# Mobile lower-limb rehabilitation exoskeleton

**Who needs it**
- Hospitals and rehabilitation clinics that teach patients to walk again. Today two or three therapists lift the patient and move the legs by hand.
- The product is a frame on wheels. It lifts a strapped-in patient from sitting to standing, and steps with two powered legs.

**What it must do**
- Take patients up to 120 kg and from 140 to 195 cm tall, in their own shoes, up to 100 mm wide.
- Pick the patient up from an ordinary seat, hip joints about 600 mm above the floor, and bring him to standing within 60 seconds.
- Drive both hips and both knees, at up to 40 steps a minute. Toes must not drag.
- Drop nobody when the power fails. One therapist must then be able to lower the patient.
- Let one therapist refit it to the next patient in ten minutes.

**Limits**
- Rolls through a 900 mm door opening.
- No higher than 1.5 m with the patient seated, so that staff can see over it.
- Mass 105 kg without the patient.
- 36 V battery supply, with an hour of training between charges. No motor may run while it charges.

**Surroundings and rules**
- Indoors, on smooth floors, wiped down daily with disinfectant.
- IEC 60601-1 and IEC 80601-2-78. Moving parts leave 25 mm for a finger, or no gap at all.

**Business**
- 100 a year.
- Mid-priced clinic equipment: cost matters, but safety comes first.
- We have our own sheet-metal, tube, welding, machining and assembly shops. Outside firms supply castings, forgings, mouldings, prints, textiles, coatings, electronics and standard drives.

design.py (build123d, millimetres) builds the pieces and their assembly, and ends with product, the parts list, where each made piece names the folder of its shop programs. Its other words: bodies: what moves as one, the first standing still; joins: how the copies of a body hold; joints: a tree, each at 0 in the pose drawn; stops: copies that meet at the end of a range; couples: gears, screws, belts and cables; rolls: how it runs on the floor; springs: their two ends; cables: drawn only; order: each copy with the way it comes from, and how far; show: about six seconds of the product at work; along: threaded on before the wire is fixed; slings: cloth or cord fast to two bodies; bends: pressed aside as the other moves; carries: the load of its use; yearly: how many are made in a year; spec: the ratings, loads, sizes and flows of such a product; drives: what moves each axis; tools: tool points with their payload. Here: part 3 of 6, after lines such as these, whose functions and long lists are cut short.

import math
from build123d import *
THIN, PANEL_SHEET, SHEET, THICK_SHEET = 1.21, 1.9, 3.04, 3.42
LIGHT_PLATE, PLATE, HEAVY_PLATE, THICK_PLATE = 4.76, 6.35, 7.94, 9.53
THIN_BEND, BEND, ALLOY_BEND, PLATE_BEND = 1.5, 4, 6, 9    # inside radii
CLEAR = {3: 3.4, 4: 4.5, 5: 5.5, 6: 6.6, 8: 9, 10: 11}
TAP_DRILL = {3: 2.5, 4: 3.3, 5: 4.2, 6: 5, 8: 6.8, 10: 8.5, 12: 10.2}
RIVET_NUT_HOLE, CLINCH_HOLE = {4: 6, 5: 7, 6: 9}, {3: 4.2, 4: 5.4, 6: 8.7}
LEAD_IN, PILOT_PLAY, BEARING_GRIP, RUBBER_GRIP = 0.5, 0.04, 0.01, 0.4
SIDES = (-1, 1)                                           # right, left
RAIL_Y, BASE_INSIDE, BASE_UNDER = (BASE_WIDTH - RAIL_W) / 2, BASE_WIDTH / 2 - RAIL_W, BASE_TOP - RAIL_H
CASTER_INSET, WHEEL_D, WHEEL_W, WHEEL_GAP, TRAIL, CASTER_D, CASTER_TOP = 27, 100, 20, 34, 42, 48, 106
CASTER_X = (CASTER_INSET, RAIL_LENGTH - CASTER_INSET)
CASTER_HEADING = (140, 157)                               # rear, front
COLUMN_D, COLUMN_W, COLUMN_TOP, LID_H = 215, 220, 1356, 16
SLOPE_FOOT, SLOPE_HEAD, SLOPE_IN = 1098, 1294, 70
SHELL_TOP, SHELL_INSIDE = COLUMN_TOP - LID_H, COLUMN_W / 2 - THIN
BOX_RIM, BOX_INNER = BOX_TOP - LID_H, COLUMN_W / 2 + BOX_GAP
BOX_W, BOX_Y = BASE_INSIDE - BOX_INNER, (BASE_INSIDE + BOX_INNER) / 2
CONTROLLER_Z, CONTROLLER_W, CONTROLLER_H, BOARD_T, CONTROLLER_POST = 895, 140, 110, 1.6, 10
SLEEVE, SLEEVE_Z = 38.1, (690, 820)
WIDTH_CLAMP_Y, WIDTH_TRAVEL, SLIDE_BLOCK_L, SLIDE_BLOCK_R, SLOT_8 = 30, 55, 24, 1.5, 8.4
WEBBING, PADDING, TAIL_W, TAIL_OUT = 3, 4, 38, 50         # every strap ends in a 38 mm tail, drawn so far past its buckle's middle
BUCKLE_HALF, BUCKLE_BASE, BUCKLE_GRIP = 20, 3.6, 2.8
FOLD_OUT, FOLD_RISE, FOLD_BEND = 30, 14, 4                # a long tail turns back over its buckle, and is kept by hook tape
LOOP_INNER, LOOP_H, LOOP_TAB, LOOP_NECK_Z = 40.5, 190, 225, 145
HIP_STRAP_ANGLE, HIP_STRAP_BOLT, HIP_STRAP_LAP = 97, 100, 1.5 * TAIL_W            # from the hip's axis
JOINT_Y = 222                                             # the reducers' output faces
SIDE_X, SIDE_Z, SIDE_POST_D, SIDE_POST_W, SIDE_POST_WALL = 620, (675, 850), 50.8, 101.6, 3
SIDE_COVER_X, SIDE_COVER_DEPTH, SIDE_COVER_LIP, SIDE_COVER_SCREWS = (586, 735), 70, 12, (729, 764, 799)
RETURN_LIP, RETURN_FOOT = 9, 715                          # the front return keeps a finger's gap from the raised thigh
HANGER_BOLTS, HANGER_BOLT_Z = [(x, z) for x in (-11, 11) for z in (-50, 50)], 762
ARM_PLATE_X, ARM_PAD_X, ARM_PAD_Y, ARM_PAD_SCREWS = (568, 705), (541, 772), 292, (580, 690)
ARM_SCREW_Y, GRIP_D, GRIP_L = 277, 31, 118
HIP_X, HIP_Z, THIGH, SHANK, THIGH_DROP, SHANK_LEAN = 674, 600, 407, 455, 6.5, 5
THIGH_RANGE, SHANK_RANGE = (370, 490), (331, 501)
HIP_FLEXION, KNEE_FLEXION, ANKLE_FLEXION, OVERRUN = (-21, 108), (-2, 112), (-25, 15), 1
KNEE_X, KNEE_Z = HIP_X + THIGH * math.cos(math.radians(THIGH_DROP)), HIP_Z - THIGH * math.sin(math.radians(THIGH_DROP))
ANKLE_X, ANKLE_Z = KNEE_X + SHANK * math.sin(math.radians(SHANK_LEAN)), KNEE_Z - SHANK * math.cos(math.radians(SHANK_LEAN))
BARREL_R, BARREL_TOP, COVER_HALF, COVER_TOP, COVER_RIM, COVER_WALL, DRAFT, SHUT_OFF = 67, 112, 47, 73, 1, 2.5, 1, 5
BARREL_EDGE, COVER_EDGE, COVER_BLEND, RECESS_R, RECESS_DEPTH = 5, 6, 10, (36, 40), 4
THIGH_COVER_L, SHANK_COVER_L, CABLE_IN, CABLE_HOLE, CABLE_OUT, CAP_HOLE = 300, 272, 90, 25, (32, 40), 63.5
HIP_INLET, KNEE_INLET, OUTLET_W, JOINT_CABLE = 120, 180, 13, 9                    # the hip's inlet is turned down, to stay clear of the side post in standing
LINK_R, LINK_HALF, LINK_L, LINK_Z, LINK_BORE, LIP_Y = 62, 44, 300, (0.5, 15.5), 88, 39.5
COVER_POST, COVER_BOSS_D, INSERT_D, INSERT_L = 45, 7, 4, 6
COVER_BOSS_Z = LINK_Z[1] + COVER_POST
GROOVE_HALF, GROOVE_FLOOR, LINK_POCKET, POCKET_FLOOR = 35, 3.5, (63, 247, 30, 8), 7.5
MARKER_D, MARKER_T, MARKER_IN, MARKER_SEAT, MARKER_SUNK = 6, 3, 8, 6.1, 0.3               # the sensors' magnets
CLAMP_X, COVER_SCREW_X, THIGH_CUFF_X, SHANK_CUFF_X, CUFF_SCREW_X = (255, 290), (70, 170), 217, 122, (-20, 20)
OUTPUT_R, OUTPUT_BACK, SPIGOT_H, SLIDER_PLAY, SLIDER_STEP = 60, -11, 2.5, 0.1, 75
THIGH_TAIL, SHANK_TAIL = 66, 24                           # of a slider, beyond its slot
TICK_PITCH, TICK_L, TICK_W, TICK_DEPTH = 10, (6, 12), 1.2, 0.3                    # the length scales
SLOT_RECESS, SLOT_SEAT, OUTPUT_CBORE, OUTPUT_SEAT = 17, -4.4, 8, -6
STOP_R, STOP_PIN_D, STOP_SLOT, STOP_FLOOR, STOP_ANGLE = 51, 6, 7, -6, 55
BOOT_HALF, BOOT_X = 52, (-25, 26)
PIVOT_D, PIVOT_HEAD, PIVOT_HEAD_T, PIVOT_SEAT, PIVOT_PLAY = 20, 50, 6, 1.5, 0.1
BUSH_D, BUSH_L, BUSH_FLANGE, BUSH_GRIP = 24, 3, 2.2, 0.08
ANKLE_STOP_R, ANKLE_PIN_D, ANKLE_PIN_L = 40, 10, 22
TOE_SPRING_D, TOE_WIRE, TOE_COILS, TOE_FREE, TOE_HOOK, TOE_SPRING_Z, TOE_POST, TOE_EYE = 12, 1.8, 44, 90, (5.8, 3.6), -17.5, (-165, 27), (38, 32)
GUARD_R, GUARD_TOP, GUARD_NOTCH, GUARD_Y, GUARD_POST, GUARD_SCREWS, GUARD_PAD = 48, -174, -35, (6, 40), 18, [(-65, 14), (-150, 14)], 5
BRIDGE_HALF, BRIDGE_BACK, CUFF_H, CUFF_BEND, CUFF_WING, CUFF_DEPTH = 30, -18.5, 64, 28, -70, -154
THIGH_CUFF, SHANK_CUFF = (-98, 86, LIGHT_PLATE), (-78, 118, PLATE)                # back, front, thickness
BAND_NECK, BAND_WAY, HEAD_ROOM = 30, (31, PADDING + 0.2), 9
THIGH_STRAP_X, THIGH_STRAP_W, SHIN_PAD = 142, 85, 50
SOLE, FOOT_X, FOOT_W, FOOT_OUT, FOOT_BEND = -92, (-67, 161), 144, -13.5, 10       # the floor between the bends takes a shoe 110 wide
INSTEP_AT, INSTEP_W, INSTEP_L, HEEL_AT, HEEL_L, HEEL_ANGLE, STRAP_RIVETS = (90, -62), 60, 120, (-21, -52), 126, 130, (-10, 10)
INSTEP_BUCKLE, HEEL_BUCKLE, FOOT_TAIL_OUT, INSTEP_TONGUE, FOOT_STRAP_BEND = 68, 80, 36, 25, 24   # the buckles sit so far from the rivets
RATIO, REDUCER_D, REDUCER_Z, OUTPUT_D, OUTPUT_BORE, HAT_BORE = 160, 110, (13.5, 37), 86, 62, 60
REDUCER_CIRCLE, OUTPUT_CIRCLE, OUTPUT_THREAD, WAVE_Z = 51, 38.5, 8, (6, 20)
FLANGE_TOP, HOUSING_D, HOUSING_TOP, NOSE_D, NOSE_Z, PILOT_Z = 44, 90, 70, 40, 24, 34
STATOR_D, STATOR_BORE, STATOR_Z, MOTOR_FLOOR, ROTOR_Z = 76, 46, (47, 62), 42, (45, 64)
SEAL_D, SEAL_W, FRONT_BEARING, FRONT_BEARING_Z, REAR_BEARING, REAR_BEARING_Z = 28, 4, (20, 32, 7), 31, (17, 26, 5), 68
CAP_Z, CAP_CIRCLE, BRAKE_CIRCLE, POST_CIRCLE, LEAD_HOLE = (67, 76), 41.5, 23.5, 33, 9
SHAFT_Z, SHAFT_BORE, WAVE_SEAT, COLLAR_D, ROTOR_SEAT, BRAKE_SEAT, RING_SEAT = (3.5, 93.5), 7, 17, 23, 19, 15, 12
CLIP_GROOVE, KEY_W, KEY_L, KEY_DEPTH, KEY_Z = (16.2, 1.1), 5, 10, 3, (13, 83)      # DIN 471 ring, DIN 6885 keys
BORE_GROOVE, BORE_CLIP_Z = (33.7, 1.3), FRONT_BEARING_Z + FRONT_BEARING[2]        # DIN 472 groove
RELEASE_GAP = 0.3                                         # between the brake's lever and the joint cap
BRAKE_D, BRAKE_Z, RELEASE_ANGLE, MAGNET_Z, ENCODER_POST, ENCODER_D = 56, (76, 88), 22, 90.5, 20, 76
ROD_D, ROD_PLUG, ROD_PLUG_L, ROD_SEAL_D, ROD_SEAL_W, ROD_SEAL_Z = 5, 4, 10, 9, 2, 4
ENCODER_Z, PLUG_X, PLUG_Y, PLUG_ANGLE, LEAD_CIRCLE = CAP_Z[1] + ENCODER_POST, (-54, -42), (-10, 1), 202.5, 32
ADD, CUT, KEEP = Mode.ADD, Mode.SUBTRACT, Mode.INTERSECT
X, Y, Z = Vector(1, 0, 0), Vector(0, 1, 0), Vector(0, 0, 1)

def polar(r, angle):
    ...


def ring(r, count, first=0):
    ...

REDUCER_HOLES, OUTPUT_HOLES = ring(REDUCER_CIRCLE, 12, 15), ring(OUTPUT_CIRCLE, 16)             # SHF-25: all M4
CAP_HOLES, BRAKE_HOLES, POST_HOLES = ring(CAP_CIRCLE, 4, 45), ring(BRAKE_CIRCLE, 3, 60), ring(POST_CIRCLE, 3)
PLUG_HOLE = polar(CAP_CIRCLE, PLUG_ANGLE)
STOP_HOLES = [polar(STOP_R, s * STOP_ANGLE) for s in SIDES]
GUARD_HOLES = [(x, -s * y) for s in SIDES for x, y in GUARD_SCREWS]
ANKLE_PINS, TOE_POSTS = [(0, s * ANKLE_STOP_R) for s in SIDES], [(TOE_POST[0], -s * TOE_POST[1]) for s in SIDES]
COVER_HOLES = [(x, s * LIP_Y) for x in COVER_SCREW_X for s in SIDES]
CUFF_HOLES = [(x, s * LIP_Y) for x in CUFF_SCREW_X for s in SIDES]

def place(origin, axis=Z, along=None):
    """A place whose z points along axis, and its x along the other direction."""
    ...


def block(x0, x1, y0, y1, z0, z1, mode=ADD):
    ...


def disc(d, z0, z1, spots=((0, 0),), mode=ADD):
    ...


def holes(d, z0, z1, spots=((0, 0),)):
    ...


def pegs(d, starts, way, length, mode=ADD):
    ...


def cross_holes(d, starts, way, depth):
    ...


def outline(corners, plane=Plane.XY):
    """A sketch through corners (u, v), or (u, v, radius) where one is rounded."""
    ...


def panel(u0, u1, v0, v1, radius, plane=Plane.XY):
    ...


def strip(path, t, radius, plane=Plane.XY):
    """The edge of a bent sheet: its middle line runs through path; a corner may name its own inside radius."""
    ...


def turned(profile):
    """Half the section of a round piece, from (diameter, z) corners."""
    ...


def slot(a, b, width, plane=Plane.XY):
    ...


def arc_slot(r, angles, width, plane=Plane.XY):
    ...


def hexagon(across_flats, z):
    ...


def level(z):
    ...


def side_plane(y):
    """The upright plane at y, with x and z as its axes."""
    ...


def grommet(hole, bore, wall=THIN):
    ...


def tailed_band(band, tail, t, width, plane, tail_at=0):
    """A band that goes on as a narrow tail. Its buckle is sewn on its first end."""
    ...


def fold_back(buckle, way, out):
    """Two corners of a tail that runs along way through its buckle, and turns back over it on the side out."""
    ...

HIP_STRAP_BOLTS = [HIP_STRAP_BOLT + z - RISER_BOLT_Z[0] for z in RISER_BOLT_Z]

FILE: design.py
ARM_PAD_INSERTS = [(x - sum(ARM_PAD_X) / 2, s * (ARM_PAD_Y - ARM_SCREW_Y)) for x in ARM_PAD_SCREWS for s in SIDES]


def make_arm_pad():
    half = (ARM_PAD_X[1] - ARM_PAD_X[0]) / 2
    with BuildPart() as part:
        extrude(outline([(-half, 0, 12), (half - 22, 0, 20), (half + 6, 44, 24), (half - 10, 78, 16), (-half, 42, 18)], Plane.XZ), 43, both=True)
        fillet(part.faces().filter_by(Plane.XZ).edges(), 9)
        cross_holes(76, [(-half - 20, 0, 58)], (1, 0, 0.13), 3 * half)            # the trough for the forearm
        holes(5, 0, 10, ARM_PAD_INSERTS)
    return part.part


def side_cover(side):
    """The origin is on the side post's outer face, at its foot."""
    t, up = THIN / 2, lambda z: z - SIDE_Z[0]
    x0, x1, top = SIDE_COVER_X[0] - SIDE_X, SIDE_COVER_X[1] - SIDE_X, up(SIDE_Z[1]) + 2.5
    with BuildPart() as part:
        extrude(strip([(x0 + t, -SIDE_COVER_LIP), (x0 + t, t), (x1 - t, t), (x1 - t, -SIDE_COVER_DEPTH)], THIN, THIN_BEND), top, Z)
        for z0, z1 in ((0, up(SLEEVE_Z[0]) + 19), (up(SLEEVE_Z[1]) - 30, top)):   # the tubes and the hanger strap pass the rear lip
            block(x0, x0 + 5, -SIDE_COVER_DEPTH, 2 * t, z0, z1, CUT)
        foot, deep = up(RETURN_FOOT), -SIDE_COVER_DEPTH
        extrude(outline([(-RETURN_LIP, -1), (-RETURN_LIP, foot, 8), (deep, foot, 8), (deep, foot + 12), (deep - 5, foot + 12), (deep - 5, -1)], Plane.YZ.offset(x1)), 2 * THIN, -X, mode=CUT)
        extrude(outline([(x1, top - 40), (x1, top), (x1 - 30, top), (x1 - 5, top - 40)], Plane.XZ), 2 * SIDE_COVER_DEPTH, both=True, mode=CUT)
        cross_holes(CLEAR[6], [(0, 0, up(z)) for z in SIDE_COVER_SCREWS], Y, THIN)
    return part.part if side > 0 else mirror(part.part, Plane.XZ)


def make_right_side_cover():
    return side_cover(-1)


def make_left_side_cover():
    return side_cover(1)


# ---------------------------------------------------------------- joint drive

def make_circular_spline():
    """With the crossed roller bearing's inner ring: the reducer's output."""
    with BuildPart() as part:
        revolve(turned([(OUTPUT_BORE, 0), (65.5, 0), (65.5, 1.2), (69.7, 1.2), (69.7, 0), (OUTPUT_D, 0), (OUTPUT_D, 20), (OUTPUT_D + 8, 24), (OUTPUT_D, 28), (OUTPUT_D, PILOT_Z - 0.5), (OUTPUT_BORE, PILOT_Z - 0.5)]), Axis.Z)
        holes(4, 0, OUTPUT_THREAD, OUTPUT_HOLES)
    return part.part


def make_flexspline():
    """With the crossed roller bearing's outer ring, to which its brim is fast."""
    z0, z1, race = *REDUCER_Z, OUTPUT_D + 0.08
    with BuildPart() as part:
        revolve(turned([(HAT_BORE, 5), (OUTPUT_BORE - 0.4, 5), (OUTPUT_BORE - 0.4, PILOT_Z), (race, PILOT_Z), (race, 28.02), (race + 8.04, 24), (race, 19.98), (race, z0), (REDUCER_D - 1, z0), (REDUCER_D, z0 + LEAD_IN), (REDUCER_D, z1), (HAT_BORE, z1)]), Axis.Z)
        holes(CLEAR[4], z0, z1, REDUCER_HOLES)
    return part.part


def make_wave_generator():
    with BuildPart() as part:
        disc(HAT_BORE - 0.1, *WAVE_Z)
        holes(WAVE_SEAT, *WAVE_Z)
        holes(9, *WAVE_Z, ring(17, 4, 45))
        block(0, WAVE_SEAT / 2 + 2.3, -KEY_W / 2, KEY_W / 2, *WAVE_Z, CUT)
    return part.part


def joint_housing_profile():
    """Outside from the nose back, and inside from the nose back."""
    c, pilot, face = LEAD_IN, HAT_BORE - PILOT_PLAY, REDUCER_Z[1]
    outside = [(NOSE_D - 2 * c, NOSE_Z), (NOSE_D, NOSE_Z + c), (NOSE_D, PILOT_Z), (pilot - 2 * c, PILOT_Z), (pilot, PILOT_Z + c), (pilot, face), (REDUCER_D - 2 * c, face), (REDUCER_D, face + c),
               (REDUCER_D, FLANGE_TOP - c), (REDUCER_D - 2 * c, FLANGE_TOP), (HOUSING_D, FLANGE_TOP), (HOUSING_D, HOUSING_TOP - c), (HOUSING_D - 2 * c, HOUSING_TOP)]
    seat = FRONT_BEARING[1]
    inside = [(SEAL_D + 2 * c, NOSE_Z), (SEAL_D, NOSE_Z + c), (SEAL_D, NOSE_Z + SEAL_W), (25, NOSE_Z + SEAL_W), (25, FRONT_BEARING_Z - 1), (28, FRONT_BEARING_Z - 1), (28, FRONT_BEARING_Z), (seat, FRONT_BEARING_Z),
              (seat, MOTOR_FLOOR - c), (seat + 2 * c, MOTOR_FLOOR), (STATOR_D - 3, MOTOR_FLOOR), (STATOR_D - 3, STATOR_Z[0]), (STATOR_D, STATOR_Z[0]), (STATOR_D, HOUSING_TOP - c), (STATOR_D + 2 * c, HOUSING_TOP)]
    return outside, inside


CAP_THREAD, CAP_DRILLED = 8, 11


def make_joint_housing():
    outside, inside = joint_housing_profile()
    with BuildPart() as part:
        revolve(turned(outside + inside[::-1]), Axis.Z)
        holes(BORE_GROOVE[0], BORE_CLIP_Z, BORE_CLIP_Z + BORE_GROOVE[1])
        holes(CLEAR[4], REDUCER_Z[1], FLANGE_TOP, REDUCER_HOLES)
        holes(3, HOUSING_TOP - CAP_THREAD, HOUSING_TOP, CAP_HOLES)
        holes(TAP_DRILL[3], HOUSING_TOP - CAP_DRILLED, HOUSING_TOP, CAP_HOLES)
    return part.part


PRELOAD_GAP = 0.6


def end_cap_profile():
    c, spigot, seat, (z0, z1) = LEAD_IN, STATOR_D - PILOT_PLAY, REAR_BEARING[1], CAP_Z
    floor = REAR_BEARING_Z + REAR_BEARING[2] + PRELOAD_GAP
    outside = [(spigot - 2 * c, z0), (spigot, z0 + c), (spigot, HOUSING_TOP), (HOUSING_D - 2 * c, HOUSING_TOP), (HOUSING_D, HOUSING_TOP + c), (HOUSING_D, z1 - c), (HOUSING_D - 2 * c, z1)]
    inside = [(seat + 2 * c, z0), (seat, z0 + c), (seat, floor), (22, floor), (22, z1)]
    return outside, inside


def make_end_cap():
    outside, inside = end_cap_profile()
    with BuildPart() as part:
        revolve(turned(outside + inside[::-1]), Axis.Z)
        holes(CLEAR[3], HOUSING_TOP, CAP_Z[1], CAP_HOLES)
        holes(3, *CAP_Z, BRAKE_HOLES + POST_HOLES + [PLUG_HOLE])
        holes(LEAD_HOLE, *CAP_Z, [(-LEAD_CIRCLE, 0)])
    return part.part


def rotor_shaft_profile():
    """From the wave generator's end to the encoder's."""
    c, (z0, z1), shoulder = 0.4, SHAFT_Z, FRONT_BEARING_Z + FRONT_BEARING[2]
    wave, front, rotor, rear, brake, magnet = WAVE_SEAT - 0.02, FRONT_BEARING[0] + BEARING_GRIP, ROTOR_SEAT - 0.04, REAR_BEARING[0] + BEARING_GRIP, BRAKE_SEAT - 0.02, RING_SEAT - 0.04
    outside = [(wave - 2 * c, z0), (wave, z0 + c), (wave, WAVE_Z[1]), (front - 2 * c, WAVE_Z[1]), (front, WAVE_Z[1] + 1), (front, shoulder), (COLLAR_D, shoulder), (COLLAR_D, ROTOR_Z[0]), (rotor, ROTOR_Z[0]),
               (rotor, REAR_BEARING_Z - c), (rotor - 2 * c, REAR_BEARING_Z), (rear, REAR_BEARING_Z), (rear, CAP_Z[1] - c), (rear - 2 * c, CAP_Z[1]), (brake, CAP_Z[1]),
               (brake, MAGNET_Z - c), (brake - 2 * c, MAGNET_Z), (magnet, MAGNET_Z), (magnet, z1 - c), (magnet - 2 * c, z1)]
    return outside, [(ROD_SEAL_D + 2 * c, z0), (ROD_SEAL_D, z0 + c), (ROD_SEAL_D, ROD_SEAL_Z + ROD_SEAL_W), (SHAFT_BORE, ROD_SEAL_Z + ROD_SEAL_W), (SHAFT_BORE, z1)]


KEY_SEATS = [(KEY_Z[0], WAVE_SEAT / 2 - KEY_DEPTH), (KEY_Z[1], BRAKE_SEAT / 2 - KEY_DEPTH)]   # middle, floor


def key_seat(z, floor):
    return slot((0, z - (KEY_L - KEY_W) / 2), (0, z + (KEY_L - KEY_W) / 2), KEY_W, Plane.YZ.offset(floor))


def make_rotor_shaft():
    outside, inside = rotor_shaft_profile()
    with BuildPart() as part:
        revolve(turned(outside + inside[::-1]), Axis.Z)
        revolve(turned([(CLIP_GROOVE[0], WAVE_Z[0] - CLIP_GROOVE[1]), (COLLAR_D, WAVE_Z[0] - CLIP_GROOVE[1]), (COLLAR_D, WAVE_Z[0]), (CLIP_GROOVE[0], WAVE_Z[0])]), Axis.Z, mode=CUT)
        for z, floor in KEY_SEATS:
            extrude(key_seat(z, floor), COLLAR_D, X, mode=CUT)
    return part.part


def make_shaft_key():
    with BuildPart() as part:
        extrude(slot((0, (KEY_W - KEY_L) / 2), (0, (KEY_L - KEY_W) / 2), KEY_W, Plane.YZ), KEY_W, X)
    return part.part


def make_circlip():
    with BuildPart() as part:
        disc(21, 0, 1)
        holes(CLIP_GROOVE[0], 0, 1)
        block(-12, 0, -1.5, 1.5, 0, 1, CUT)
    return part.part


def make_bore_circlip():
    """With the housing's shoulder it locates the front bearing against the wave generator's thrust, either way."""
    with BuildPart() as part:
        disc(BORE_GROOVE[0], 0, 1.2)
        holes(28, 0, 1.2)
        block(-BORE_GROOVE[0], 0, -4, 4, 0, 1.2, CUT)
    return part.part


def make_motor_stator():
    z0, z1 = STATOR_Z
    with BuildPart() as part:
        revolve(turned([(STATOR_BORE, z0), (49, z0), (49, z0 - 4, 2), (71, z0 - 4, 2), (71, z0), (STATOR_D - 0.05, z0), (STATOR_D - 0.05, z1), (71, z1), (71, z1 + 4, 2), (49, z1 + 4, 2), (49, z1), (STATOR_BORE, z1)]), Axis.Z)
    return part.part


def plain_ring(bore, d, z0, z1):
    with BuildPart() as part:
        disc(d, z0, z1)
        holes(bore, z0, z1)
    return part.part


def make_motor_rotor():
    return plain_ring(ROTOR_SEAT, STATOR_BORE - 1, *ROTOR_Z)


def make_shaft_seal():
    with BuildPart() as part:
        revolve(turned([(FRONT_BEARING[0], 0.5), (FRONT_BEARING[0] + 2, 0.5), (FRONT_BEARING[0] + 3, 3), (SEAL_D - 2, 3), (SEAL_D - 2, 0), (SEAL_D + 0.1, 0), (SEAL_D + 0.1, SEAL_W), (FRONT_BEARING[0] + 1, SEAL_W), (FRONT_BEARING[0], 1.5)]), Axis.Z)
    return part.part


def make_rod_seal():
    """It keeps the reducer's grease out of the hollow shaft."""
    return plain_ring(ROD_D, ROD_SEAL_D + 0.1, 0, ROD_SEAL_W)


def make_output_o_ring():
    with BuildPart() as part:
        Torus(33.75, 0.75)
    return part.part


def bearing_ring(seat, parting, width):
    """One ring of a ball bearing; the balls are a ridge that runs in a groove."""
    middle = width / 2
    with BuildPart() as part:
        revolve(turned([(seat, 0), (parting, 0), (parting, middle - 1.5), (parting - 1, middle), (parting, middle + 1.5), (parting, width), (seat, width)]), Axis.Z)
    return part.part


def make_front_inner_ring():
    return bearing_ring(FRONT_BEARING[0], 23.8, FRONT_BEARING[2])


def make_front_outer_ring():
    return bearing_ring(FRONT_BEARING[1], 23.86, FRONT_BEARING[2])


def make_rear_inner_ring():
    return bearing_ring(REAR_BEARING[0], 19.9, REAR_BEARING[2])


def make_rear_outer_ring():
    return bearing_ring(REAR_BEARING[1], 19.96, REAR_BEARING[2])


def make_preload_spring():
    return plain_ring(22, REAR_BEARING[1] - 0.3, 0, PRELOAD_GAP)


def make_brake_body():
    z0, z1 = BRAKE_Z
    with BuildPart() as part:
        revolve(turned([(22, z0), (BRAKE_D, z0), (BRAKE_D, z1), (22, z1), (22, z0 + 4.1), (40.4, z0 + 4.1), (40.4, z0 + 1.9), (22, z0 + 1.9)]), Axis.Z)
        holes(CLEAR[3], z0, z1, BRAKE_HOLES)
    return part.part


def make_brake_disc():
    z0, z1 = BRAKE_Z
    with BuildPart() as part:
        disc(21.5, z0, z1)
        disc(40, z0 + 2, z0 + 4)
        holes(BRAKE_SEAT, z0, z1)
        block(0, BRAKE_SEAT / 2 + 2.3, -KEY_W / 2, KEY_W / 2, z0, z1, CUT)
    return part.part


def make_brake_lever():
    """The hand release. It reaches round the encoder board to the joint cap's middle; a push of 3 mm latches the brake open, and the next one sets it."""
    z, r, over, pad = BRAKE_Z[1] - 5, ENCODER_D / 2 + 5, ENCODER_Z + 5, BARREL_TOP - RECESS_DEPTH - RELEASE_GAP - 1
    with BuildPart() as part:
        extrude(strip([(BRAKE_D / 2 - 1, z), (r, z), (r, over), (25, over), (14, pad), (-8, pad)], 2, 1.5, Plane.XZ), 5, both=True)
        holes(BRAKE_D, *BRAKE_Z)
    return part.part


def make_rotor_magnet():
    return plain_ring(RING_SEAT, 20, MAGNET_Z, SHAFT_Z[1])


def sensing_rod_profile():
    plug, c = ROD_PLUG + 0.03, 0.3
    return [(plug - 2 * c, SPIGOT_H - ROD_PLUG_L), (plug, SPIGOT_H - ROD_PLUG_L + c), (plug, SPIGOT_H), (ROD_D, SPIGOT_H), (ROD_D, MAGNET_Z - c), (ROD_D - 2 * c, MAGNET_Z)]


def make_sensing_rod():
    """It brings the output's angle through the hollow shaft to the encoder board."""
    outside = sensing_rod_profile()
    with BuildPart() as part:
        revolve(turned([(0, outside[0][1]), *outside, (0, MAGNET_Z)]), Axis.Z)
    return part.part


def make_output_magnet():
    with BuildPart() as part:
        disc(ROD_D, 0, 3)
    return part.part


def make_joint_plug():
    """The keyed pair in which a joint's cable meets the leads of motor, brake and encoder."""
    (x0, x1), z = PLUG_X, CAP_Z[1]
    with BuildPart() as part:
        block(x0, x1, *PLUG_Y, z + 4, z + 25)
        block(x1 - 2.5, x1, *PLUG_Y, z, z + 4)
        extrude(outline([(x1 - 2.5, -6), (x1 - 2.5, -20, 3), (x1 + 8, -20, 3), (x1 + 8, -6)], level(z)), 2, Z)
        holes(CLEAR[3], z, z + 2, [PLUG_HOLE])
    return part.part


ENCODER_FLAT, ROTOR_SENSOR = 24, 11


def make_encoder_board():
    """Its parts are on the side z > 0, which faces the magnets."""
    with BuildPart() as part:
        disc(ENCODER_D, 0, BOARD_T)
        block(-ENCODER_D, -ENCODER_FLAT, -ENCODER_D, ENCODER_D, 0, BOARD_T, CUT)
        holes(3.2, 0, BOARD_T, POST_HOLES)
    return part.part

# ---------------------------------------------------------------- links

def keyhole(r, half, x0, x1, end_radius, blend):
    """A disc at the origin with a bar from x0 to x1."""
    with BuildSketch() as sketch:
        Circle(r)
        with Locations(((x0 + x1) / 2, 0)):
            Rectangle(abs(x1 - x0), 2 * half)
        fillet(sketch.vertices().filter_by(lambda v: abs(v.X - x1) < 0.01 and abs(abs(v.Y) - half) < 0.01), end_radius)
        fillet(sketch.vertices().filter_by(lambda v: abs(math.hypot(v.X, v.Y) - r) < 0.01 and abs(abs(v.Y) - half) < 0.01), blend)
    return sketch.sketch


def link_outline():
    return keyhole(LINK_R, LINK_HALF, 0, LINK_L, 3, COVER_BLEND)


def link_pocket():
    x0, x1, half, radius = LINK_POCKET
    return panel(x0, x1, -half, half, radius)


LINK_CUFF_HOLES = [(at + x, y) for at in (THIGH_CUFF_X, SHANK_CUFF_X) for x, y in CUFF_HOLES]


def make_link_plate():
    """The upper half of a thigh or shank: it carries the drive, and guides the slider in its groove."""
    z0, z1 = LINK_Z
    with BuildPart() as part:
        extrude(link_outline().moved(Pos(0, 0, z0)), z1 - z0, Z)
        holes(LINK_BORE, z0, z1)
        seat = REDUCER_D + PILOT_PLAY
        revolve(turned([(0, REDUCER_Z[0]), (seat, REDUCER_Z[0]), (seat, z1 - LEAD_IN), (seat + 2 * LEAD_IN, z1), (0, z1)]), Axis.Z, mode=CUT)
        block(0, LINK_L, -GROOVE_HALF, GROOVE_HALF, z0, GROOVE_FLOOR, CUT)
        extrude(link_pocket().moved(Pos(0, 0, POCKET_FLOOR)), z1, Z, mode=CUT)
        holes(4, z0, z1, REDUCER_HOLES + LINK_CUFF_HOLES)
        holes(STOP_PIN_D - 0.02, z0, z1, STOP_HOLES)      # the left leg's pin takes one, the right leg's the other
        holes(8, z0, z1, [(x, 0) for x in CLAMP_X])
        holes(CLEAR[3], z0, z1, COVER_HOLES)
    return part.part


def output_features(stop_angles):
    """What a plate needs to sit on a reducer's output: spigot, screw seats, the rod's hole and the stop pin's slot."""
    d = OUTPUT_BORE - PILOT_PLAY
    revolve(turned([(0, 0), (d, 0), (d, SPIGOT_H - LEAD_IN), (d - 2 * LEAD_IN, SPIGOT_H), (0, SPIGOT_H)]), Axis.Z)
    holes(CLEAR[4], OUTPUT_BACK, 0, OUTPUT_HOLES)
    holes(OUTPUT_CBORE, OUTPUT_BACK, OUTPUT_SEAT, OUTPUT_HOLES)
    holes(ROD_PLUG, OUTPUT_BACK, SPIGOT_H)
    extrude(arc_slot(STOP_R, stop_angles, STOP_SLOT, level(STOP_FLOOR)), -STOP_FLOOR, Z, mode=CUT)


SLOT_SLACK = math.degrees((STOP_SLOT - STOP_PIN_D) / 2 / STOP_R) - OVERRUN
HIP_SLOT = (HIP_FLEXION[0] - 90 + STOP_ANGLE + SLOT_SLACK, HIP_FLEXION[1] - 90 + STOP_ANGLE - SLOT_SLACK)
KNEE_SLOT = (STOP_ANGLE - KNEE_FLEXION[1] + SLOT_SLACK, STOP_ANGLE - KNEE_FLEXION[0] - SLOT_SLACK)
HANGER_HOLES = [(SIDE_X - HIP_X + x, HANGER_BOLT_Z - HIP_Z + z) for x, z in HANGER_BOLTS]
HIP_STRAP_HOLES = [polar(r, HIP_STRAP_ANGLE) for r in HIP_STRAP_BOLTS]


def hanger_outline():
    x0, x1, top = SIDE_X - HIP_X - 24, SIDE_X - HIP_X + 24, HANGER_BOLT_Z - HIP_Z + 64
    touch = lambda x, y, way: polar(OUTPUT_R, math.degrees(math.atan2(y, x) + way * math.acos(OUTPUT_R / math.hypot(x, y))))
    with BuildSketch() as sketch:
        add(outline([touch(x1, top, -1), (x1, top, 12), (x0, top, 12), (x0, 90, 60), touch(x0, 90, 1), (0, 0)]))
        Circle(OUTPUT_R)
    return sketch.sketch


def make_right_hip_hanger():
    """x points forward and y up."""
    with BuildPart() as part:
        extrude(hanger_outline(), -OUTPUT_BACK, -Z)
        output_features(HIP_SLOT)
        holes(CLEAR[8], OUTPUT_BACK, 0, HANGER_HOLES)
        holes(6, OUTPUT_BACK, 0, HIP_STRAP_HOLES)
    return part.part


def make_left_hip_hanger():
    return mirror(make_right_hip_hanger(), Plane.XZ)


def length_slot(lengths):
    """The ends of the slot in which the clamp screws stand, for a link between these lengths."""
    return (CLAMP_X[0] - lengths[1], 0), (CLAMP_X[1] - lengths[0], 0)


def length_ticks(lengths):
    """Both ends of each tick; the scale is read at the link plate's end."""
    return [((LINK_L - n, SLIDER_HALF + 2), (LINK_L - n, SLIDER_HALF - TICK_L[n % 50 == 0])) for n in range(lengths[0] + 1, lengths[1] + 1) if n % TICK_PITCH == 0]


def marker_at(lengths, tail):
    """The length sensor's magnet lies in the slider's tail."""
    return length_slot(lengths)[0][0] - tail + MARKER_IN, 0


THIGH_MARKER, SHANK_MARKER = marker_at(THIGH_RANGE, THIGH_TAIL), marker_at(SHANK_RANGE, SHANK_TAIL)


def slot_features(lengths, marker):
    holes(MARKER_SEAT, GROOVE_FLOOR - MARKER_T - MARKER_SUNK, GROOVE_FLOOR, [marker])
    for ends in length_ticks(lengths):
        extrude(slot(*ends, TICK_W, level(GROOVE_FLOOR)), TICK_DEPTH, -Z, mode=CUT)
    extrude(slot(*length_slot(lengths), SLOT_8, level(OUTPUT_BACK)), GROOVE_FLOOR - OUTPUT_BACK, Z, mode=CUT)
    extrude(slot(*length_slot(lengths), SLOT_RECESS, level(OUTPUT_BACK)), SLOT_SEAT - OUTPUT_BACK, Z, mode=CUT)


SLIDER_HALF = GROOVE_HALF - SLIDER_PLAY / 2


def thigh_slider_outline():
    return keyhole(OUTPUT_R, SLIDER_HALF, 0, length_slot(THIGH_RANGE)[0][0] - THIGH_TAIL, 6, 12)


def make_thigh_slider():
    """The lower half of the thigh; the origin is on the knee's axis."""
    with BuildPart() as part:
        extrude(thigh_slider_outline().moved(Pos(0, 0, OUTPUT_BACK)), GROOVE_FLOOR - OUTPUT_BACK, Z)
        block(-SLIDER_STEP, OUTPUT_R, -OUTPUT_R, OUTPUT_R, 0, GROOVE_FLOOR, CUT)
        output_features(KNEE_SLOT)
        slot_features(THIGH_RANGE, THIGH_MARKER)
    return part.part


def shank_slider_outline():
    top = length_slot(SHANK_RANGE)[0][0] - SHANK_TAIL
    half = [(top, SLIDER_HALF, 6), (BOOT_X[0], SLIDER_HALF, 7), (BOOT_X[0] + 12, BOOT_HALF, 10), (BOOT_X[1], BOOT_HALF, 14)]
    return outline(half + [(x, -y, r) for x, y, r in half[::-1]])


def make_shank_slider():
    """The lower half of the shank; the origin is on the ankle's axis."""
    with BuildPart() as part:
        extrude(shank_slider_outline().moved(Pos(0, 0, OUTPUT_BACK)), GROOVE_FLOOR - OUTPUT_BACK, Z)
        slot_features(SHANK_RANGE, SHANK_MARKER)
        holes(10, OUTPUT_BACK, GROOVE_FLOOR)
        holes(PIVOT_D, OUTPUT_BACK, OUTPUT_BACK + PIVOT_SEAT)
        holes(ANKLE_PIN_D - 0.02, OUTPUT_BACK, GROOVE_FLOOR, ANKLE_PINS)
        holes(5, OUTPUT_BACK, GROOVE_FLOOR, TOE_POSTS)    # the right leg's spring post takes one, the left leg's the other
        holes(4, OUTPUT_BACK, GROOVE_FLOOR, GUARD_HOLES)  # and so do the ankle guard's standoffs
    return part.part


def barrel_radius(z):
    return BARREL_R - (z - COVER_RIM) * math.tan(math.radians(DRAFT))


def cover_body(length):
    """The barrel and the link's box, drafted from the rim and blended."""
    on_barrel = lambda p: abs(math.hypot(p.X, p.Y) - barrel_radius(p.Z)) < 0.01 and p.X > 0 and abs(p.Y) < COVER_HALF + 0.01 and p.Z < COVER_TOP + 0.01
    floor = BARREL_TOP - RECESS_DEPTH
    with BuildPart() as body:
        extrude(outline([(0, -COVER_HALF), (length, -COVER_HALF), (length, COVER_HALF), (0, COVER_HALF)], level(COVER_RIM)), COVER_TOP - COVER_RIM, taper=DRAFT)
        fillet(body.edges().filter_by(lambda e: e.center().Z > COVER_RIM + 1 and e.center().X > 2), COVER_EDGE)
        revolve(turned([(0, COVER_RIM), (2 * BARREL_R, COVER_RIM), (2 * barrel_radius(BARREL_TOP), BARREL_TOP, BARREL_EDGE), (2 * RECESS_R[1], BARREL_TOP), (2 * RECESS_R[0], floor), (0, floor)]), Axis.Z)
        fillet(body.edges().filter_by(lambda e: all(on_barrel(e @ t) for t in (0, 0.5, 1))), COVER_BLEND)
    return body.part


def cover_notch(length):
    """The link runs on through the cover's end."""
    half = LINK_HALF + 1.6
    with BuildPart() as notch:
        extrude(outline([(length - 9, -half), (length + 4, -half), (length + 4, half), (length - 9, half)], level(COVER_RIM)), LINK_Z[1] + 0.5 - COVER_RIM, taper=SHUT_OFF)
    return notch.part


def cable_inlet(reach, angle=KNEE_INLET):
    with BuildPart() as way:
        pegs(CABLE_HOLE, [(*polar(BARREL_R - 12, angle), CABLE_IN)], (*polar(1, angle), 0), reach)
    return way.part


def cable_outlet(reach):
    with BuildPart() as way:
        extrude(slot((-CABLE_OUT[0], CABLE_OUT[1]), CABLE_OUT, OUTLET_W, Plane.YZ.offset(THIGH_COVER_L - 8)), reach, X)
    return way.part


def link_cover(length, *ways):
    body = cover_body(length)
    with BuildPart() as part:
        add(body)
        offset(amount=-COVER_WALL, openings=part.faces().sort_by(Axis.Z)[0])
        for x, y in COVER_HOLES:                          # bosses for M3 heat-set inserts
            extrude(slot((x, y), (x, math.copysign(COVER_HALF, y)), COVER_BOSS_D, level(COVER_BOSS_Z)), COVER_TOP - COVER_BOSS_Z - 1, taper=-DRAFT)
        add(body, mode=KEEP)
        holes(INSERT_D, COVER_BOSS_Z, COVER_BOSS_Z + INSERT_L + 3, COVER_HOLES)
        holes(CAP_HOLE, CABLE_IN, BARREL_TOP)
        add([cover_notch(length), *ways], mode=CUT)
    return part.part


def make_thigh_cover():
    """It serves either leg: the cables take the lower inlet, and a plug shuts the other."""
    return link_cover(THIGH_COVER_L, cable_outlet(20), *[cable_inlet(20, s * HIP_INLET) for s in SIDES])


def make_shank_cover():
    return link_cover(SHANK_COVER_L, cable_inlet(20))


def make_blanking_plug():
    return grommet(CABLE_HOLE, 0, COVER_WALL + 1.3)


def make_joint_cap():
    """It stays in the barrel's recess. A thumb presses its middle, on a thin ring, onto the brake's lever."""
    d, t = CAP_HOLE, COVER_WALL
    with BuildPart() as part:
        revolve(turned([(0, 2), (d + 5, 2, 1.5), (d + 5, 0), (d, 0), (d, -t), (d + 1.4, -t), (d - 1, -t - 2.5), (d - 5, -t - 2.5), (d - 5, 0), (d - 7, 1.2), (40, 1.2), (38, 0), (0, 0)]), Axis.Z)
    return part.part


CABLE_PAIR = JOINT_CABLE / 2 + 0.1                        # half the pitch of cables that lie side by side


def make_cable_grommet():
    """Slit, so that it goes round the cables once their plugs are through; it grips them."""
    with BuildPart() as part:
        add(make_blanking_plug())
        extrude(slot((-CABLE_PAIR, 0), (CABLE_PAIR, 0), JOINT_CABLE), 10, both=True, mode=CUT)
    return part.part


# ---------------------------------------------------------------- cuffs and feet

BRIDGE_FLOOR, BRIDGE_WAY = OUTPUT_BACK - 0.2, GROOVE_HALF + 0.2


def make_cuff_bridge():
    """It carries a cuff over the slider, and keeps the slider in its groove. The cuff's band runs across its back, under the shell."""
    width, depth = BAND_WAY
    with BuildPart() as part:
        extrude(panel(-BRIDGE_HALF, BRIDGE_HALF, -LINK_HALF, LINK_HALF, 3, level(BRIDGE_BACK)), LINK_Z[0] - BRIDGE_BACK, Z)
        block(-BRIDGE_HALF, BRIDGE_HALF, -BRIDGE_WAY, BRIDGE_WAY, BRIDGE_FLOOR, LINK_Z[0], CUT)
        block(-width / 2, width / 2, -LINK_HALF, LINK_HALF, BRIDGE_BACK, BRIDGE_BACK + depth, CUT)
        holes(CLEAR[4], BRIDGE_BACK, LINK_Z[0], CUFF_HOLES)
    return part.part


def cuff_trough(back, front, z, t, radius, hole):
    """An open strip round the leg's outer side, with its middle line at back, front and z."""
    with BuildPart() as part:
        extrude(strip([(back, CUFF_WING), (back, z), (front, z), (front, CUFF_WING)], t, radius, Plane.YZ), CUFF_H / 2, both=True)
        fillet(part.edges().filter_by(Axis.Y).group_by(Axis.Z)[0], 12)
        holes(hole, z - t / 2, z + t / 2, CUFF_HOLES)
    return part.part


def cuff_shell(back, front, t):
    """The drive's peak torque bends it to 140 MPa at most, against a yield of 240."""
    return cuff_trough(back, front, BRIDGE_BACK - t / 2, t, CUFF_BEND, CLEAR[4])


def make_thigh_cuff():
    return cuff_shell(*THIGH_CUFF)


def make_shank_cuff():
    return cuff_shell(*SHANK_CUFF)


def cuff_liner(back, front, t):
    """It pads the shell, and stands above the screws' heads."""
    inset = (t + PADDING) / 2
    return cuff_trough(back + inset, front - inset, BRIDGE_BACK - t - PADDING / 2, PADDING, CUFF_BEND - PADDING, HEAD_ROOM)


def make_thigh_liner():
    return cuff_liner(*THIGH_CUFF)


def make_shank_liner():
    return cuff_liner(*SHANK_CUFF)


CUFF_BUCKLE_Z = -90


def cuff_band(back, front, t, spare=0):
    """One loop round shell and leg, which closes at the front; its neck is shut in between shell and bridge. So much spare tail lies back on its inner side."""
    outset, z, half = (t + PADDING) / 2, BRIDGE_BACK + PADDING / 2, LINK_HALF + 1.5
    y0, y1, over, wide, beside = back - outset, front + outset, front + outset + PADDING + BUCKLE_BASE, CUFF_BEND + t, CUFF_DEPTH - PADDING - 0.5
    tail = [*fold_back((over, CUFF_BUCKLE_Z), Y, X), (over + FOLD_RISE, beside, 50), (over - spare, beside)] if spare else [(over, CUFF_BUCKLE_Z + TAIL_OUT)]
    with BuildPart() as part:
        tailed_band([(y1, CUFF_BUCKLE_Z - BUCKLE_HALF), (y1, z, wide), (y0, z, wide), (y0, CUFF_DEPTH, 60), (y0 + 68, CUFF_DEPTH)], [(over, CUFF_DEPTH, 40), *tail], PADDING, CUFF_H, Plane.YZ)
        for s in SIDES:
            extrude(panel(s * BAND_NECK / 2, s * CUFF_H, -half, half, 1, level(BRIDGE_BACK)), PADDING, Z, mode=CUT)
    return part.part


def make_thigh_band():
    """It closes on 700."""
    return cuff_band(*THIGH_CUFF, spare=100)


def make_shank_band():
    return cuff_band(*SHANK_CUFF)


def make_shin_pad():
    """It fills the front of the shank's cuff, so that the knee drive bears on the shin."""
    _, front, t = SHANK_CUFF
    y, z = front - t / 2 - PADDING, BRIDGE_BACK - t - PADDING
    with BuildPart() as part:
        extrude(outline([(y, z, CUFF_BEND - PADDING), (y - SHIN_PAD - 14, z, 3), (y - SHIN_PAD, z - 55, 60), (y - SHIN_PAD - 14, z - 110, 3), (y, z - 110, 28)], Plane.YZ), CUFF_H / 2, both=True)
    return part.part


STRAP_CORNERS = (Vector(COVER_HALF + 3, COVER_TOP + WEBBING / 2), Vector(76, LOOP_INNER + (PADDING + WEBBING) / 2 - JOINT_Y))
STRAP_WAY = (STRAP_CORNERS[1] - STRAP_CORNERS[0]).normalized()
STRAP_CLOSES = STRAP_CORNERS[0] + STRAP_WAY * 100


def make_thigh_strap():
    """It goes round the thigh and the link's cover together, with spare tail for the stoutest thigh."""
    (a, b), lap = STRAP_CORNERS, WEBBING + BUCKLE_BASE
    out = Z.cross(STRAP_WAY)
    start, end = STRAP_CLOSES + STRAP_WAY * BUCKLE_HALF, STRAP_CLOSES + STRAP_WAY * 110 + out * (lap + FOLD_RISE)
    with BuildPart() as part:
        tailed_band([(start.X, start.Y), (a.X, a.Y, COVER_EDGE), (-84, a.Y, 25), (-118, b.Y, 74), (-8, b.Y)], [(b.X - lap / STRAP_WAY.Y, b.Y, 74), *fold_back(STRAP_CLOSES + out * lap, -STRAP_WAY, out), (end.X, end.Y)], WEBBING, THIGH_STRAP_W, Plane.YZ)
    return part.part


FOOT_IN, FLANGE_IN = FOOT_OUT - FOOT_W, FOOT_OUT - PLATE
ANKLE_NOW = -SHANK_LEAN
ANKLE_RANGE = [a - ANKLE_NOW for a in ANKLE_FLEXION]
FOOT_RIVETS = [tuple(Vector(at) + Vector(polar(e, angle - 90)))[:2] for at, angle in ((INSTEP_AT, 90), (HEEL_AT, HEEL_ANGLE)) for e in STRAP_RIVETS]


def make_right_footplate():
    """The origin is on the ankle's axis; x points forward and y up."""
    t, (x0, x1), rise, top = PLATE / 2, FOOT_X, SOLE + PLATE + FOOT_BEND + 3, TOE_EYE[1] + 5
    heel, toe, z0, z1 = x0 + 12, x1 - 22, FOOT_IN + PLATE + FOOT_BEND + 1, FLANGE_IN - FOOT_BEND - 1
    with BuildPart() as part:
        extrude(strip([(rise, FOOT_OUT - t), (SOLE + t, FOOT_OUT - t), (SOLE + t, FOOT_IN + t), (rise, FOOT_IN + t)], PLATE, FOOT_BEND, Plane.YZ.offset(heel)), toe - heel, X)
        extrude(outline([(heel, z0), (x0, z0 + 16, 14), (x0, z1 - 16, 14), (heel, z1), (toe, z1), (x1, z1 - 22, 24), (x1, z0 + 22, 24), (toe, z0)], side_plane(SOLE)), PLATE, Y)
        extrude(outline([(heel, rise), (toe, rise), (toe, -52, 18), (74, -50, 30), (-heel, -26, 30), (-heel, 18, 20), (TOE_EYE[0] + 3, top, 5), (-34, top - 4, 26), (heel, 16, 26)], level(FOOT_OUT)), PLATE, -Z)
        extrude(outline([(heel, rise), (toe, rise), (toe, -52, 18), (44, -52, 80), (0, -34, 60), (heel, -34, 20)], level(FOOT_IN)), PLATE, Z)
        holes(BUSH_D, FLANGE_IN, FOOT_OUT)
        for pin in (0, 180):
            extrude(arc_slot(ANKLE_STOP_R, [pin + SHANK_LEAN - a for a in ANKLE_RANGE[::-1]], ANKLE_PIN_D + 0.4, level(FOOT_OUT)), PLATE, -Z, mode=CUT)
        holes(4.1, FLANGE_IN, FOOT_OUT, [TOE_EYE])
        holes(4.1, FOOT_IN, FOOT_OUT, FOOT_RIVETS)
    return part.part


def make_left_footplate():
    return mirror(make_right_footplate(), Plane.XZ)


FOOT_MIDDLE, STRAP_HALF = FOOT_OUT - FOOT_W / 2, FOOT_W / 2 - PLATE - WEBBING / 2


def foot_strap(path, width):
    """It rises from its rivets at y = 0; z points to the outer flange."""
    with BuildPart() as part:
        extrude(strip([(-12, path[0][1]), *path], WEBBING, FOOT_STRAP_BEND, Plane.YZ), width / 2, both=True)
        cross_holes(4.1, [(x, 0, path[0][1] - WEBBING) for x in STRAP_RIVETS], Z, 2 * WEBBING)
    return part.part


def foot_tail(side, length, buckle):
    """From one flange over the foot, and down into the buckle on the other side. Drawn through, it closes on the smallest foot."""
    lap = WEBBING + BUCKLE_BASE
    return foot_strap([(length + lap, -side * STRAP_HALF), (length + lap, side * (STRAP_HALF + lap)), (buckle - FOOT_TAIL_OUT, side * (STRAP_HALF + lap))], TAIL_W)


def make_instep_strap():
    """The buckle is sewn on its outer side; the rest is a tongue under the tail."""
    return foot_strap([(INSTEP_L, STRAP_HALF), (INSTEP_L, INSTEP_TONGUE)], INSTEP_W)


def make_instep_tail():
    return foot_tail(1, INSTEP_L, INSTEP_BUCKLE)


def make_heel_strap():
    """It carries the buckle on the foot's inner side, clear of the ankle."""
    return foot_strap([(HEEL_BUCKLE + BUCKLE_HALF, -STRAP_HALF)], TAIL_W)


def make_heel_tail():
    return foot_tail(-1, HEEL_L, HEEL_BUCKLE)


PIVOT_NECK = FLANGE_IN + FOOT_OUT - OUTPUT_BACK           # the flange runs midway between the slider and the pivot's head
PIVOT_TOP, SUNK_HEAD = PIVOT_NECK - PIVOT_HEAD_T, 22.4    # ISO 10642 M10


def ankle_pivot_profile():
    """Outside from the journal's end, and inside from the head."""
    c, d, end = LEAD_IN, PIVOT_D - PIVOT_PLAY, OUTPUT_BACK + PIVOT_SEAT
    outside = [(d - 2 * c, end), (d, end - c), (d, PIVOT_NECK), (PIVOT_HEAD - 2 * c, PIVOT_NECK), (PIVOT_HEAD, PIVOT_NECK - c), (PIVOT_HEAD, PIVOT_TOP + 2), (PIVOT_HEAD - 4, PIVOT_TOP)]
    return outside, [(SUNK_HEAD, PIVOT_TOP), (10.5, PIVOT_TOP + (SUNK_HEAD - 10.5) / 2), (10.5, end)]


def make_ankle_pivot():
    """Its screw draws it solid against the slider; its wide head takes the foot's side moment."""
    outside, inside = ankle_pivot_profile()
    with BuildPart() as part:
        revolve(turned(outside + inside), Axis.Z)
    return part.part


def ankle_bush_profile():
    """Outside and inside, from the end that is pressed in."""
    d, bore = BUSH_D + BUSH_GRIP, PIVOT_D + BUSH_GRIP
    return [(d - 2 * LEAD_IN, BUSH_L), (d, BUSH_L - LEAD_IN), (d, 0), (PIVOT_HEAD, 0), (PIVOT_HEAD, -BUSH_FLANGE)], [(bore + 0.6, BUSH_L), (bore, BUSH_L - 0.3), (bore, -BUSH_FLANGE)]


def make_ankle_bush():
    outside, inside = ankle_bush_profile()
    with BuildPart() as part:
        revolve(turned(outside + inside[::-1]), Axis.Z)
    return part.part


TOE_PULL = Vector(polar(TOE_POST[0], SHANK_LEAN - 90)) + Vector(polar(TOE_POST[1], SHANK_LEAN)) - Vector(TOE_EYE)
TOE_FITTED = TOE_PULL.length - sum(TOE_HOOK)              # its hooks reach on to the footplate's eye and the post


def make_toe_spring():
    """It lifts a slack foot to the upper stop: 1.6 N m there, 6 N m at the lower one."""
    return plain_ring(TOE_SPRING_D - 2 * TOE_WIRE, TOE_SPRING_D, 0, TOE_FITTED)


def make_spring_post():
    z = OUTPUT_BACK - TOE_SPRING_Z
    with BuildPart() as part:
        revolve(turned([(0, z + 3), (6, z + 3, 1), (6, z + 1), (4, z + 1), (4, z - 1), (6, z - 1), (6, 0), *screw_shank(5, 10)]), Axis.Z)
        extrude(hexagon(7, 0), 3, Z)
    return part.part


def guard_plate(t, hole):
    """Flat about z = 0, so that it is turned over for the other leg; x runs down the shank and y forward. It leaves the length clamp's screws free."""
    inner, outer = GUARD_Y
    with BuildPart() as part:
        with BuildSketch():
            Circle(GUARD_R)
            with Locations((GUARD_NOTCH, 0)):
                Rectangle(GUARD_R, 2 * GUARD_R, align=(Align.MAX, Align.CENTER), mode=CUT)
            add(outline([(0, 0), (GUARD_NOTCH, 0), (GUARD_NOTCH, inner, 3), (GUARD_TOP, inner, 8), (GUARD_TOP, outer - 4, 8), (-60, outer, 60), polar(GUARD_R, 102)]))
            with Locations(*GUARD_SCREWS):
                Circle(hole / 2, mode=CUT)
        extrude(amount=t / 2, both=True)
    return part.part


def make_ankle_guard():
    """It stands still with the shank, between the leg and the pivot's head, the stop slots and the toe spring."""
    return guard_plate(PANEL_SHEET, CLEAR[4])


def make_ankle_pad():
    return guard_plate(GUARD_PAD, HEAD_ROOM)


# ---------------------------------------------------------------- standard fasteners

CAP_HEADS = {3: (5.5, 2.5), 4: (7, 3), 5: (8.5, 4), 6: (10, 5), 8: (13, 6), 10: (16, 8), 12: (18, 10)}   # ISO 4762: head, key
BUTTON_HEADS = {3: (5.7, 2), 4: (7.6, 2.5), 5: (9.5, 3), 6: (10.5, 4), 8: (14, 5)}             # ISO 7380


def screw_shank(d, length):
    tip = min(0.12 * d, 0.6)
    return [(d, 0), (d, tip - length), (d - 2 * tip, -length), (0, -length)]


def cap_screw(d, length):
    head, key = CAP_HEADS[d]
    with BuildPart() as part:
        revolve(turned([(0, d), (0.9 * head, d), (head, 0.9 * d), (head, 0), *screw_shank(d, length)]), Axis.Z)
        extrude(hexagon(key, d), 0.55 * d, -Z, mode=CUT)
    return part.part


def button_screw(d, length):
    (head, key), height = BUTTON_HEADS[d], 0.55 * d
    with BuildPart() as part:
        revolve(turned([(0, height), (0.5 * head, height), (0.85 * head, 0.55 * height), (head, 0.15 * height), (head, 0), *screw_shank(d, length)]), Axis.Z)
        extrude(hexagon(key, height), 0.65 * height, -Z, mode=CUT)
    return part.part


def sunk_screw(d, length):
    with BuildPart() as part:
        revolve(turned([(0, 0), (2.24 * d, 0), (d, -0.62 * d), *screw_shank(d, length)[1:]]), Axis.Z)
        extrude(hexagon(0.6 * d, 0), 0.4 * d, -Z, mode=CUT)
    return part.part


def tapping_screw(d, length):
    head, height = 1.9 * d, 0.83 * d
    with BuildPart() as part:
        revolve(turned([(0, height), (0.67 * head, height), (head, 0.58 * height), (head, 0), (d, 0), (d, 0.8 * d - length), (0.2 * d, -length), (0, -length)]), Axis.Z)
    return part.part


def lock_nut(d, across_flats, height, collar):
    with BuildPart() as part:
        extrude(hexagon(across_flats, 0), height, Z)
        disc(0.9 * across_flats, height, collar)
        holes(d, 0, collar)
    return part.part


def rivet(d, grip):
    head, height = 1.75 * d, 0.6 * d
    with BuildPart() as part:
        revolve(turned([(0, height), (0.55 * head, 0.8 * height), (head, 0), (d, 0), (d, -grip), (head, -grip), (0.55 * head, -grip - 0.8 * height), (0, -grip - height)]), Axis.Z)
    return part.part


def rivet_nut(d):
    """Its flush head and the bulge that is set behind the wall are left out."""
    return plain_ring(d, RIVET_NUT_HOLE[d], -2 * d - 1, 0)


def clinch_nut(d):
    body, height = {3: (6.3, 1.5), 4: (7.9, 2), 6: (11, 4)}[d]
    with BuildPart() as part:
        revolve(turned([(d, -0.9), (CLINCH_HOLE[d], -0.9), (CLINCH_HOLE[d], 0), (body, 0), (body, height), (d, height)]), Axis.Z)
    return part.part


def dowel(d, length):
    with BuildPart() as part:
        disc(d, 0, length)
        chamfer(part.edges().filter_by(GeomType.CIRCLE), d / 10)
    return part.part


def make_cover_insert():
    with BuildPart() as part:
        disc(INSERT_D, -INSERT_L, 0)
        holes(3, -INSERT_L, 0)
    return part.part


def standoff(length, d=3):
    """Hexagonal, male below and female above."""
    with BuildPart() as part:
        extrude(hexagon(CAP_HEADS[d][0], 0), length, Z)
        disc(d, -2 * d, 0)
        holes(d, length - 2 * d - 1, length)
    return part.part


# ---------------------------------------------------------------- places

def along(drop):
    """The way of a link that points so many degrees below the forward level."""
    c, s = polar(1, drop)
    return Vector(c, 0, -s)


def point(frame, x=0, y=0, z=0):
    return (frame * Pos(x, y, z)).position


def way(frame, v):
    return point(frame, *v) - frame.position


def spots(frames, points, z=0, flip=False):
    return [f * Pos(x, y, z) * Rot(180 * flip, 0, 0) for f in frames for x, y in points]


def lifted(frames, z):
    return spots(frames, [(0, 0)], z)


THIGH_WAY, SHANK_WAY = along(THIGH_DROP), along(90 - SHANK_LEAN)
HIPS = [place((HIP_X, s * JOINT_Y, HIP_Z), Y * s, THIGH_WAY) for s in SIDES]
KNEES = [place((KNEE_X, s * JOINT_Y, KNEE_Z), Y * s, SHANK_WAY) for s in SIDES]
ANKLES = [place((ANKLE_X, s * JOINT_Y, ANKLE_Z), Y * s, SHANK_WAY) for s in SIDES]
FEET = [place((ANKLE_X, s * JOINT_Y, ANKLE_Z), Y * s, X) for s in SIDES]
HANGERS = [place((HIP_X, s * JOINT_Y, HIP_Z), Y * s, X) for s in SIDES]
SLIDERS = [place((KNEE_X, s * JOINT_Y, KNEE_Z), Y * s, THIGH_WAY) for s in SIDES]
JOINTS, OUTPUTS = HIPS + KNEES, HANGERS + SLIDERS          # right hip, left hip, right knee, left knee
BRIDGES = [f * Pos(THIGH_CUFF_X, 0, 0) for f in HIPS] + [f * Pos(SHANK_CUFF_X, 0, 0) for f in KNEES]
CUFFS = [f * Rot(0, 0, 180 * (k % 2)) for k, f in enumerate(BRIDGES)]             # on these, y points to the leg's front
CUFF_SIZES = (THIGH_CUFF, THIGH_CUFF, SHANK_CUFF, SHANK_CUFF)
HIP_STRAPS = [f * Rot(0, 0, -s * HIP_STRAP_ANGLE) for f, s in zip(HANGERS, SIDES)]
HIP_CLAMP_Z, GUARD_Z = OUTPUT_BACK - WEBBING - SHEET, OUTPUT_BACK - GUARD_POST
GUARD_SEATS = [seat for k, f in enumerate(ANKLES) for seat in spots([f], GUARD_HOLES[2 * k:2 * k + 2], OUTPUT_BACK, True)]
THIGH_STRAPS = [f * Pos(THIGH_STRAP_X, 0, 0) * Rot(0, 0, 90 + 90 * s) for f, s in zip(HIPS, SIDES)]
INSTEPS = [f * Pos(INSTEP_AT[0], -s * INSTEP_AT[1], FOOT_MIDDLE) * Rot(0, 0, 90 + 90 * s) for f, s in zip(FEET, SIDES)]
HEELS = [f * Pos(HEEL_AT[0], -s * HEEL_AT[1], FOOT_MIDDLE) * Rot(0, 0, -s * HEEL_ANGLE - 90) for f, s in zip(FEET, SIDES)]
CASTERS = [Pos(x, s * RAIL_Y, 0) * Rot(0, 0, heading) for x, heading in zip(CASTER_X, CASTER_HEADING) for s in SIDES]
AXLES = [c * Pos(TRAIL, 0, WHEEL_D / 2) for c in CASTERS]
LIDS = [Pos(COLUMN_D / 2, s * BOX_Y, BOX_RIM) * Rot(0, 0, 90 - 90 * s) for s in SIDES] + [Pos((COLUMN_D + SLOPE_IN) / 2, 0, SHELL_TOP) * Rot(0, 0, 90)]
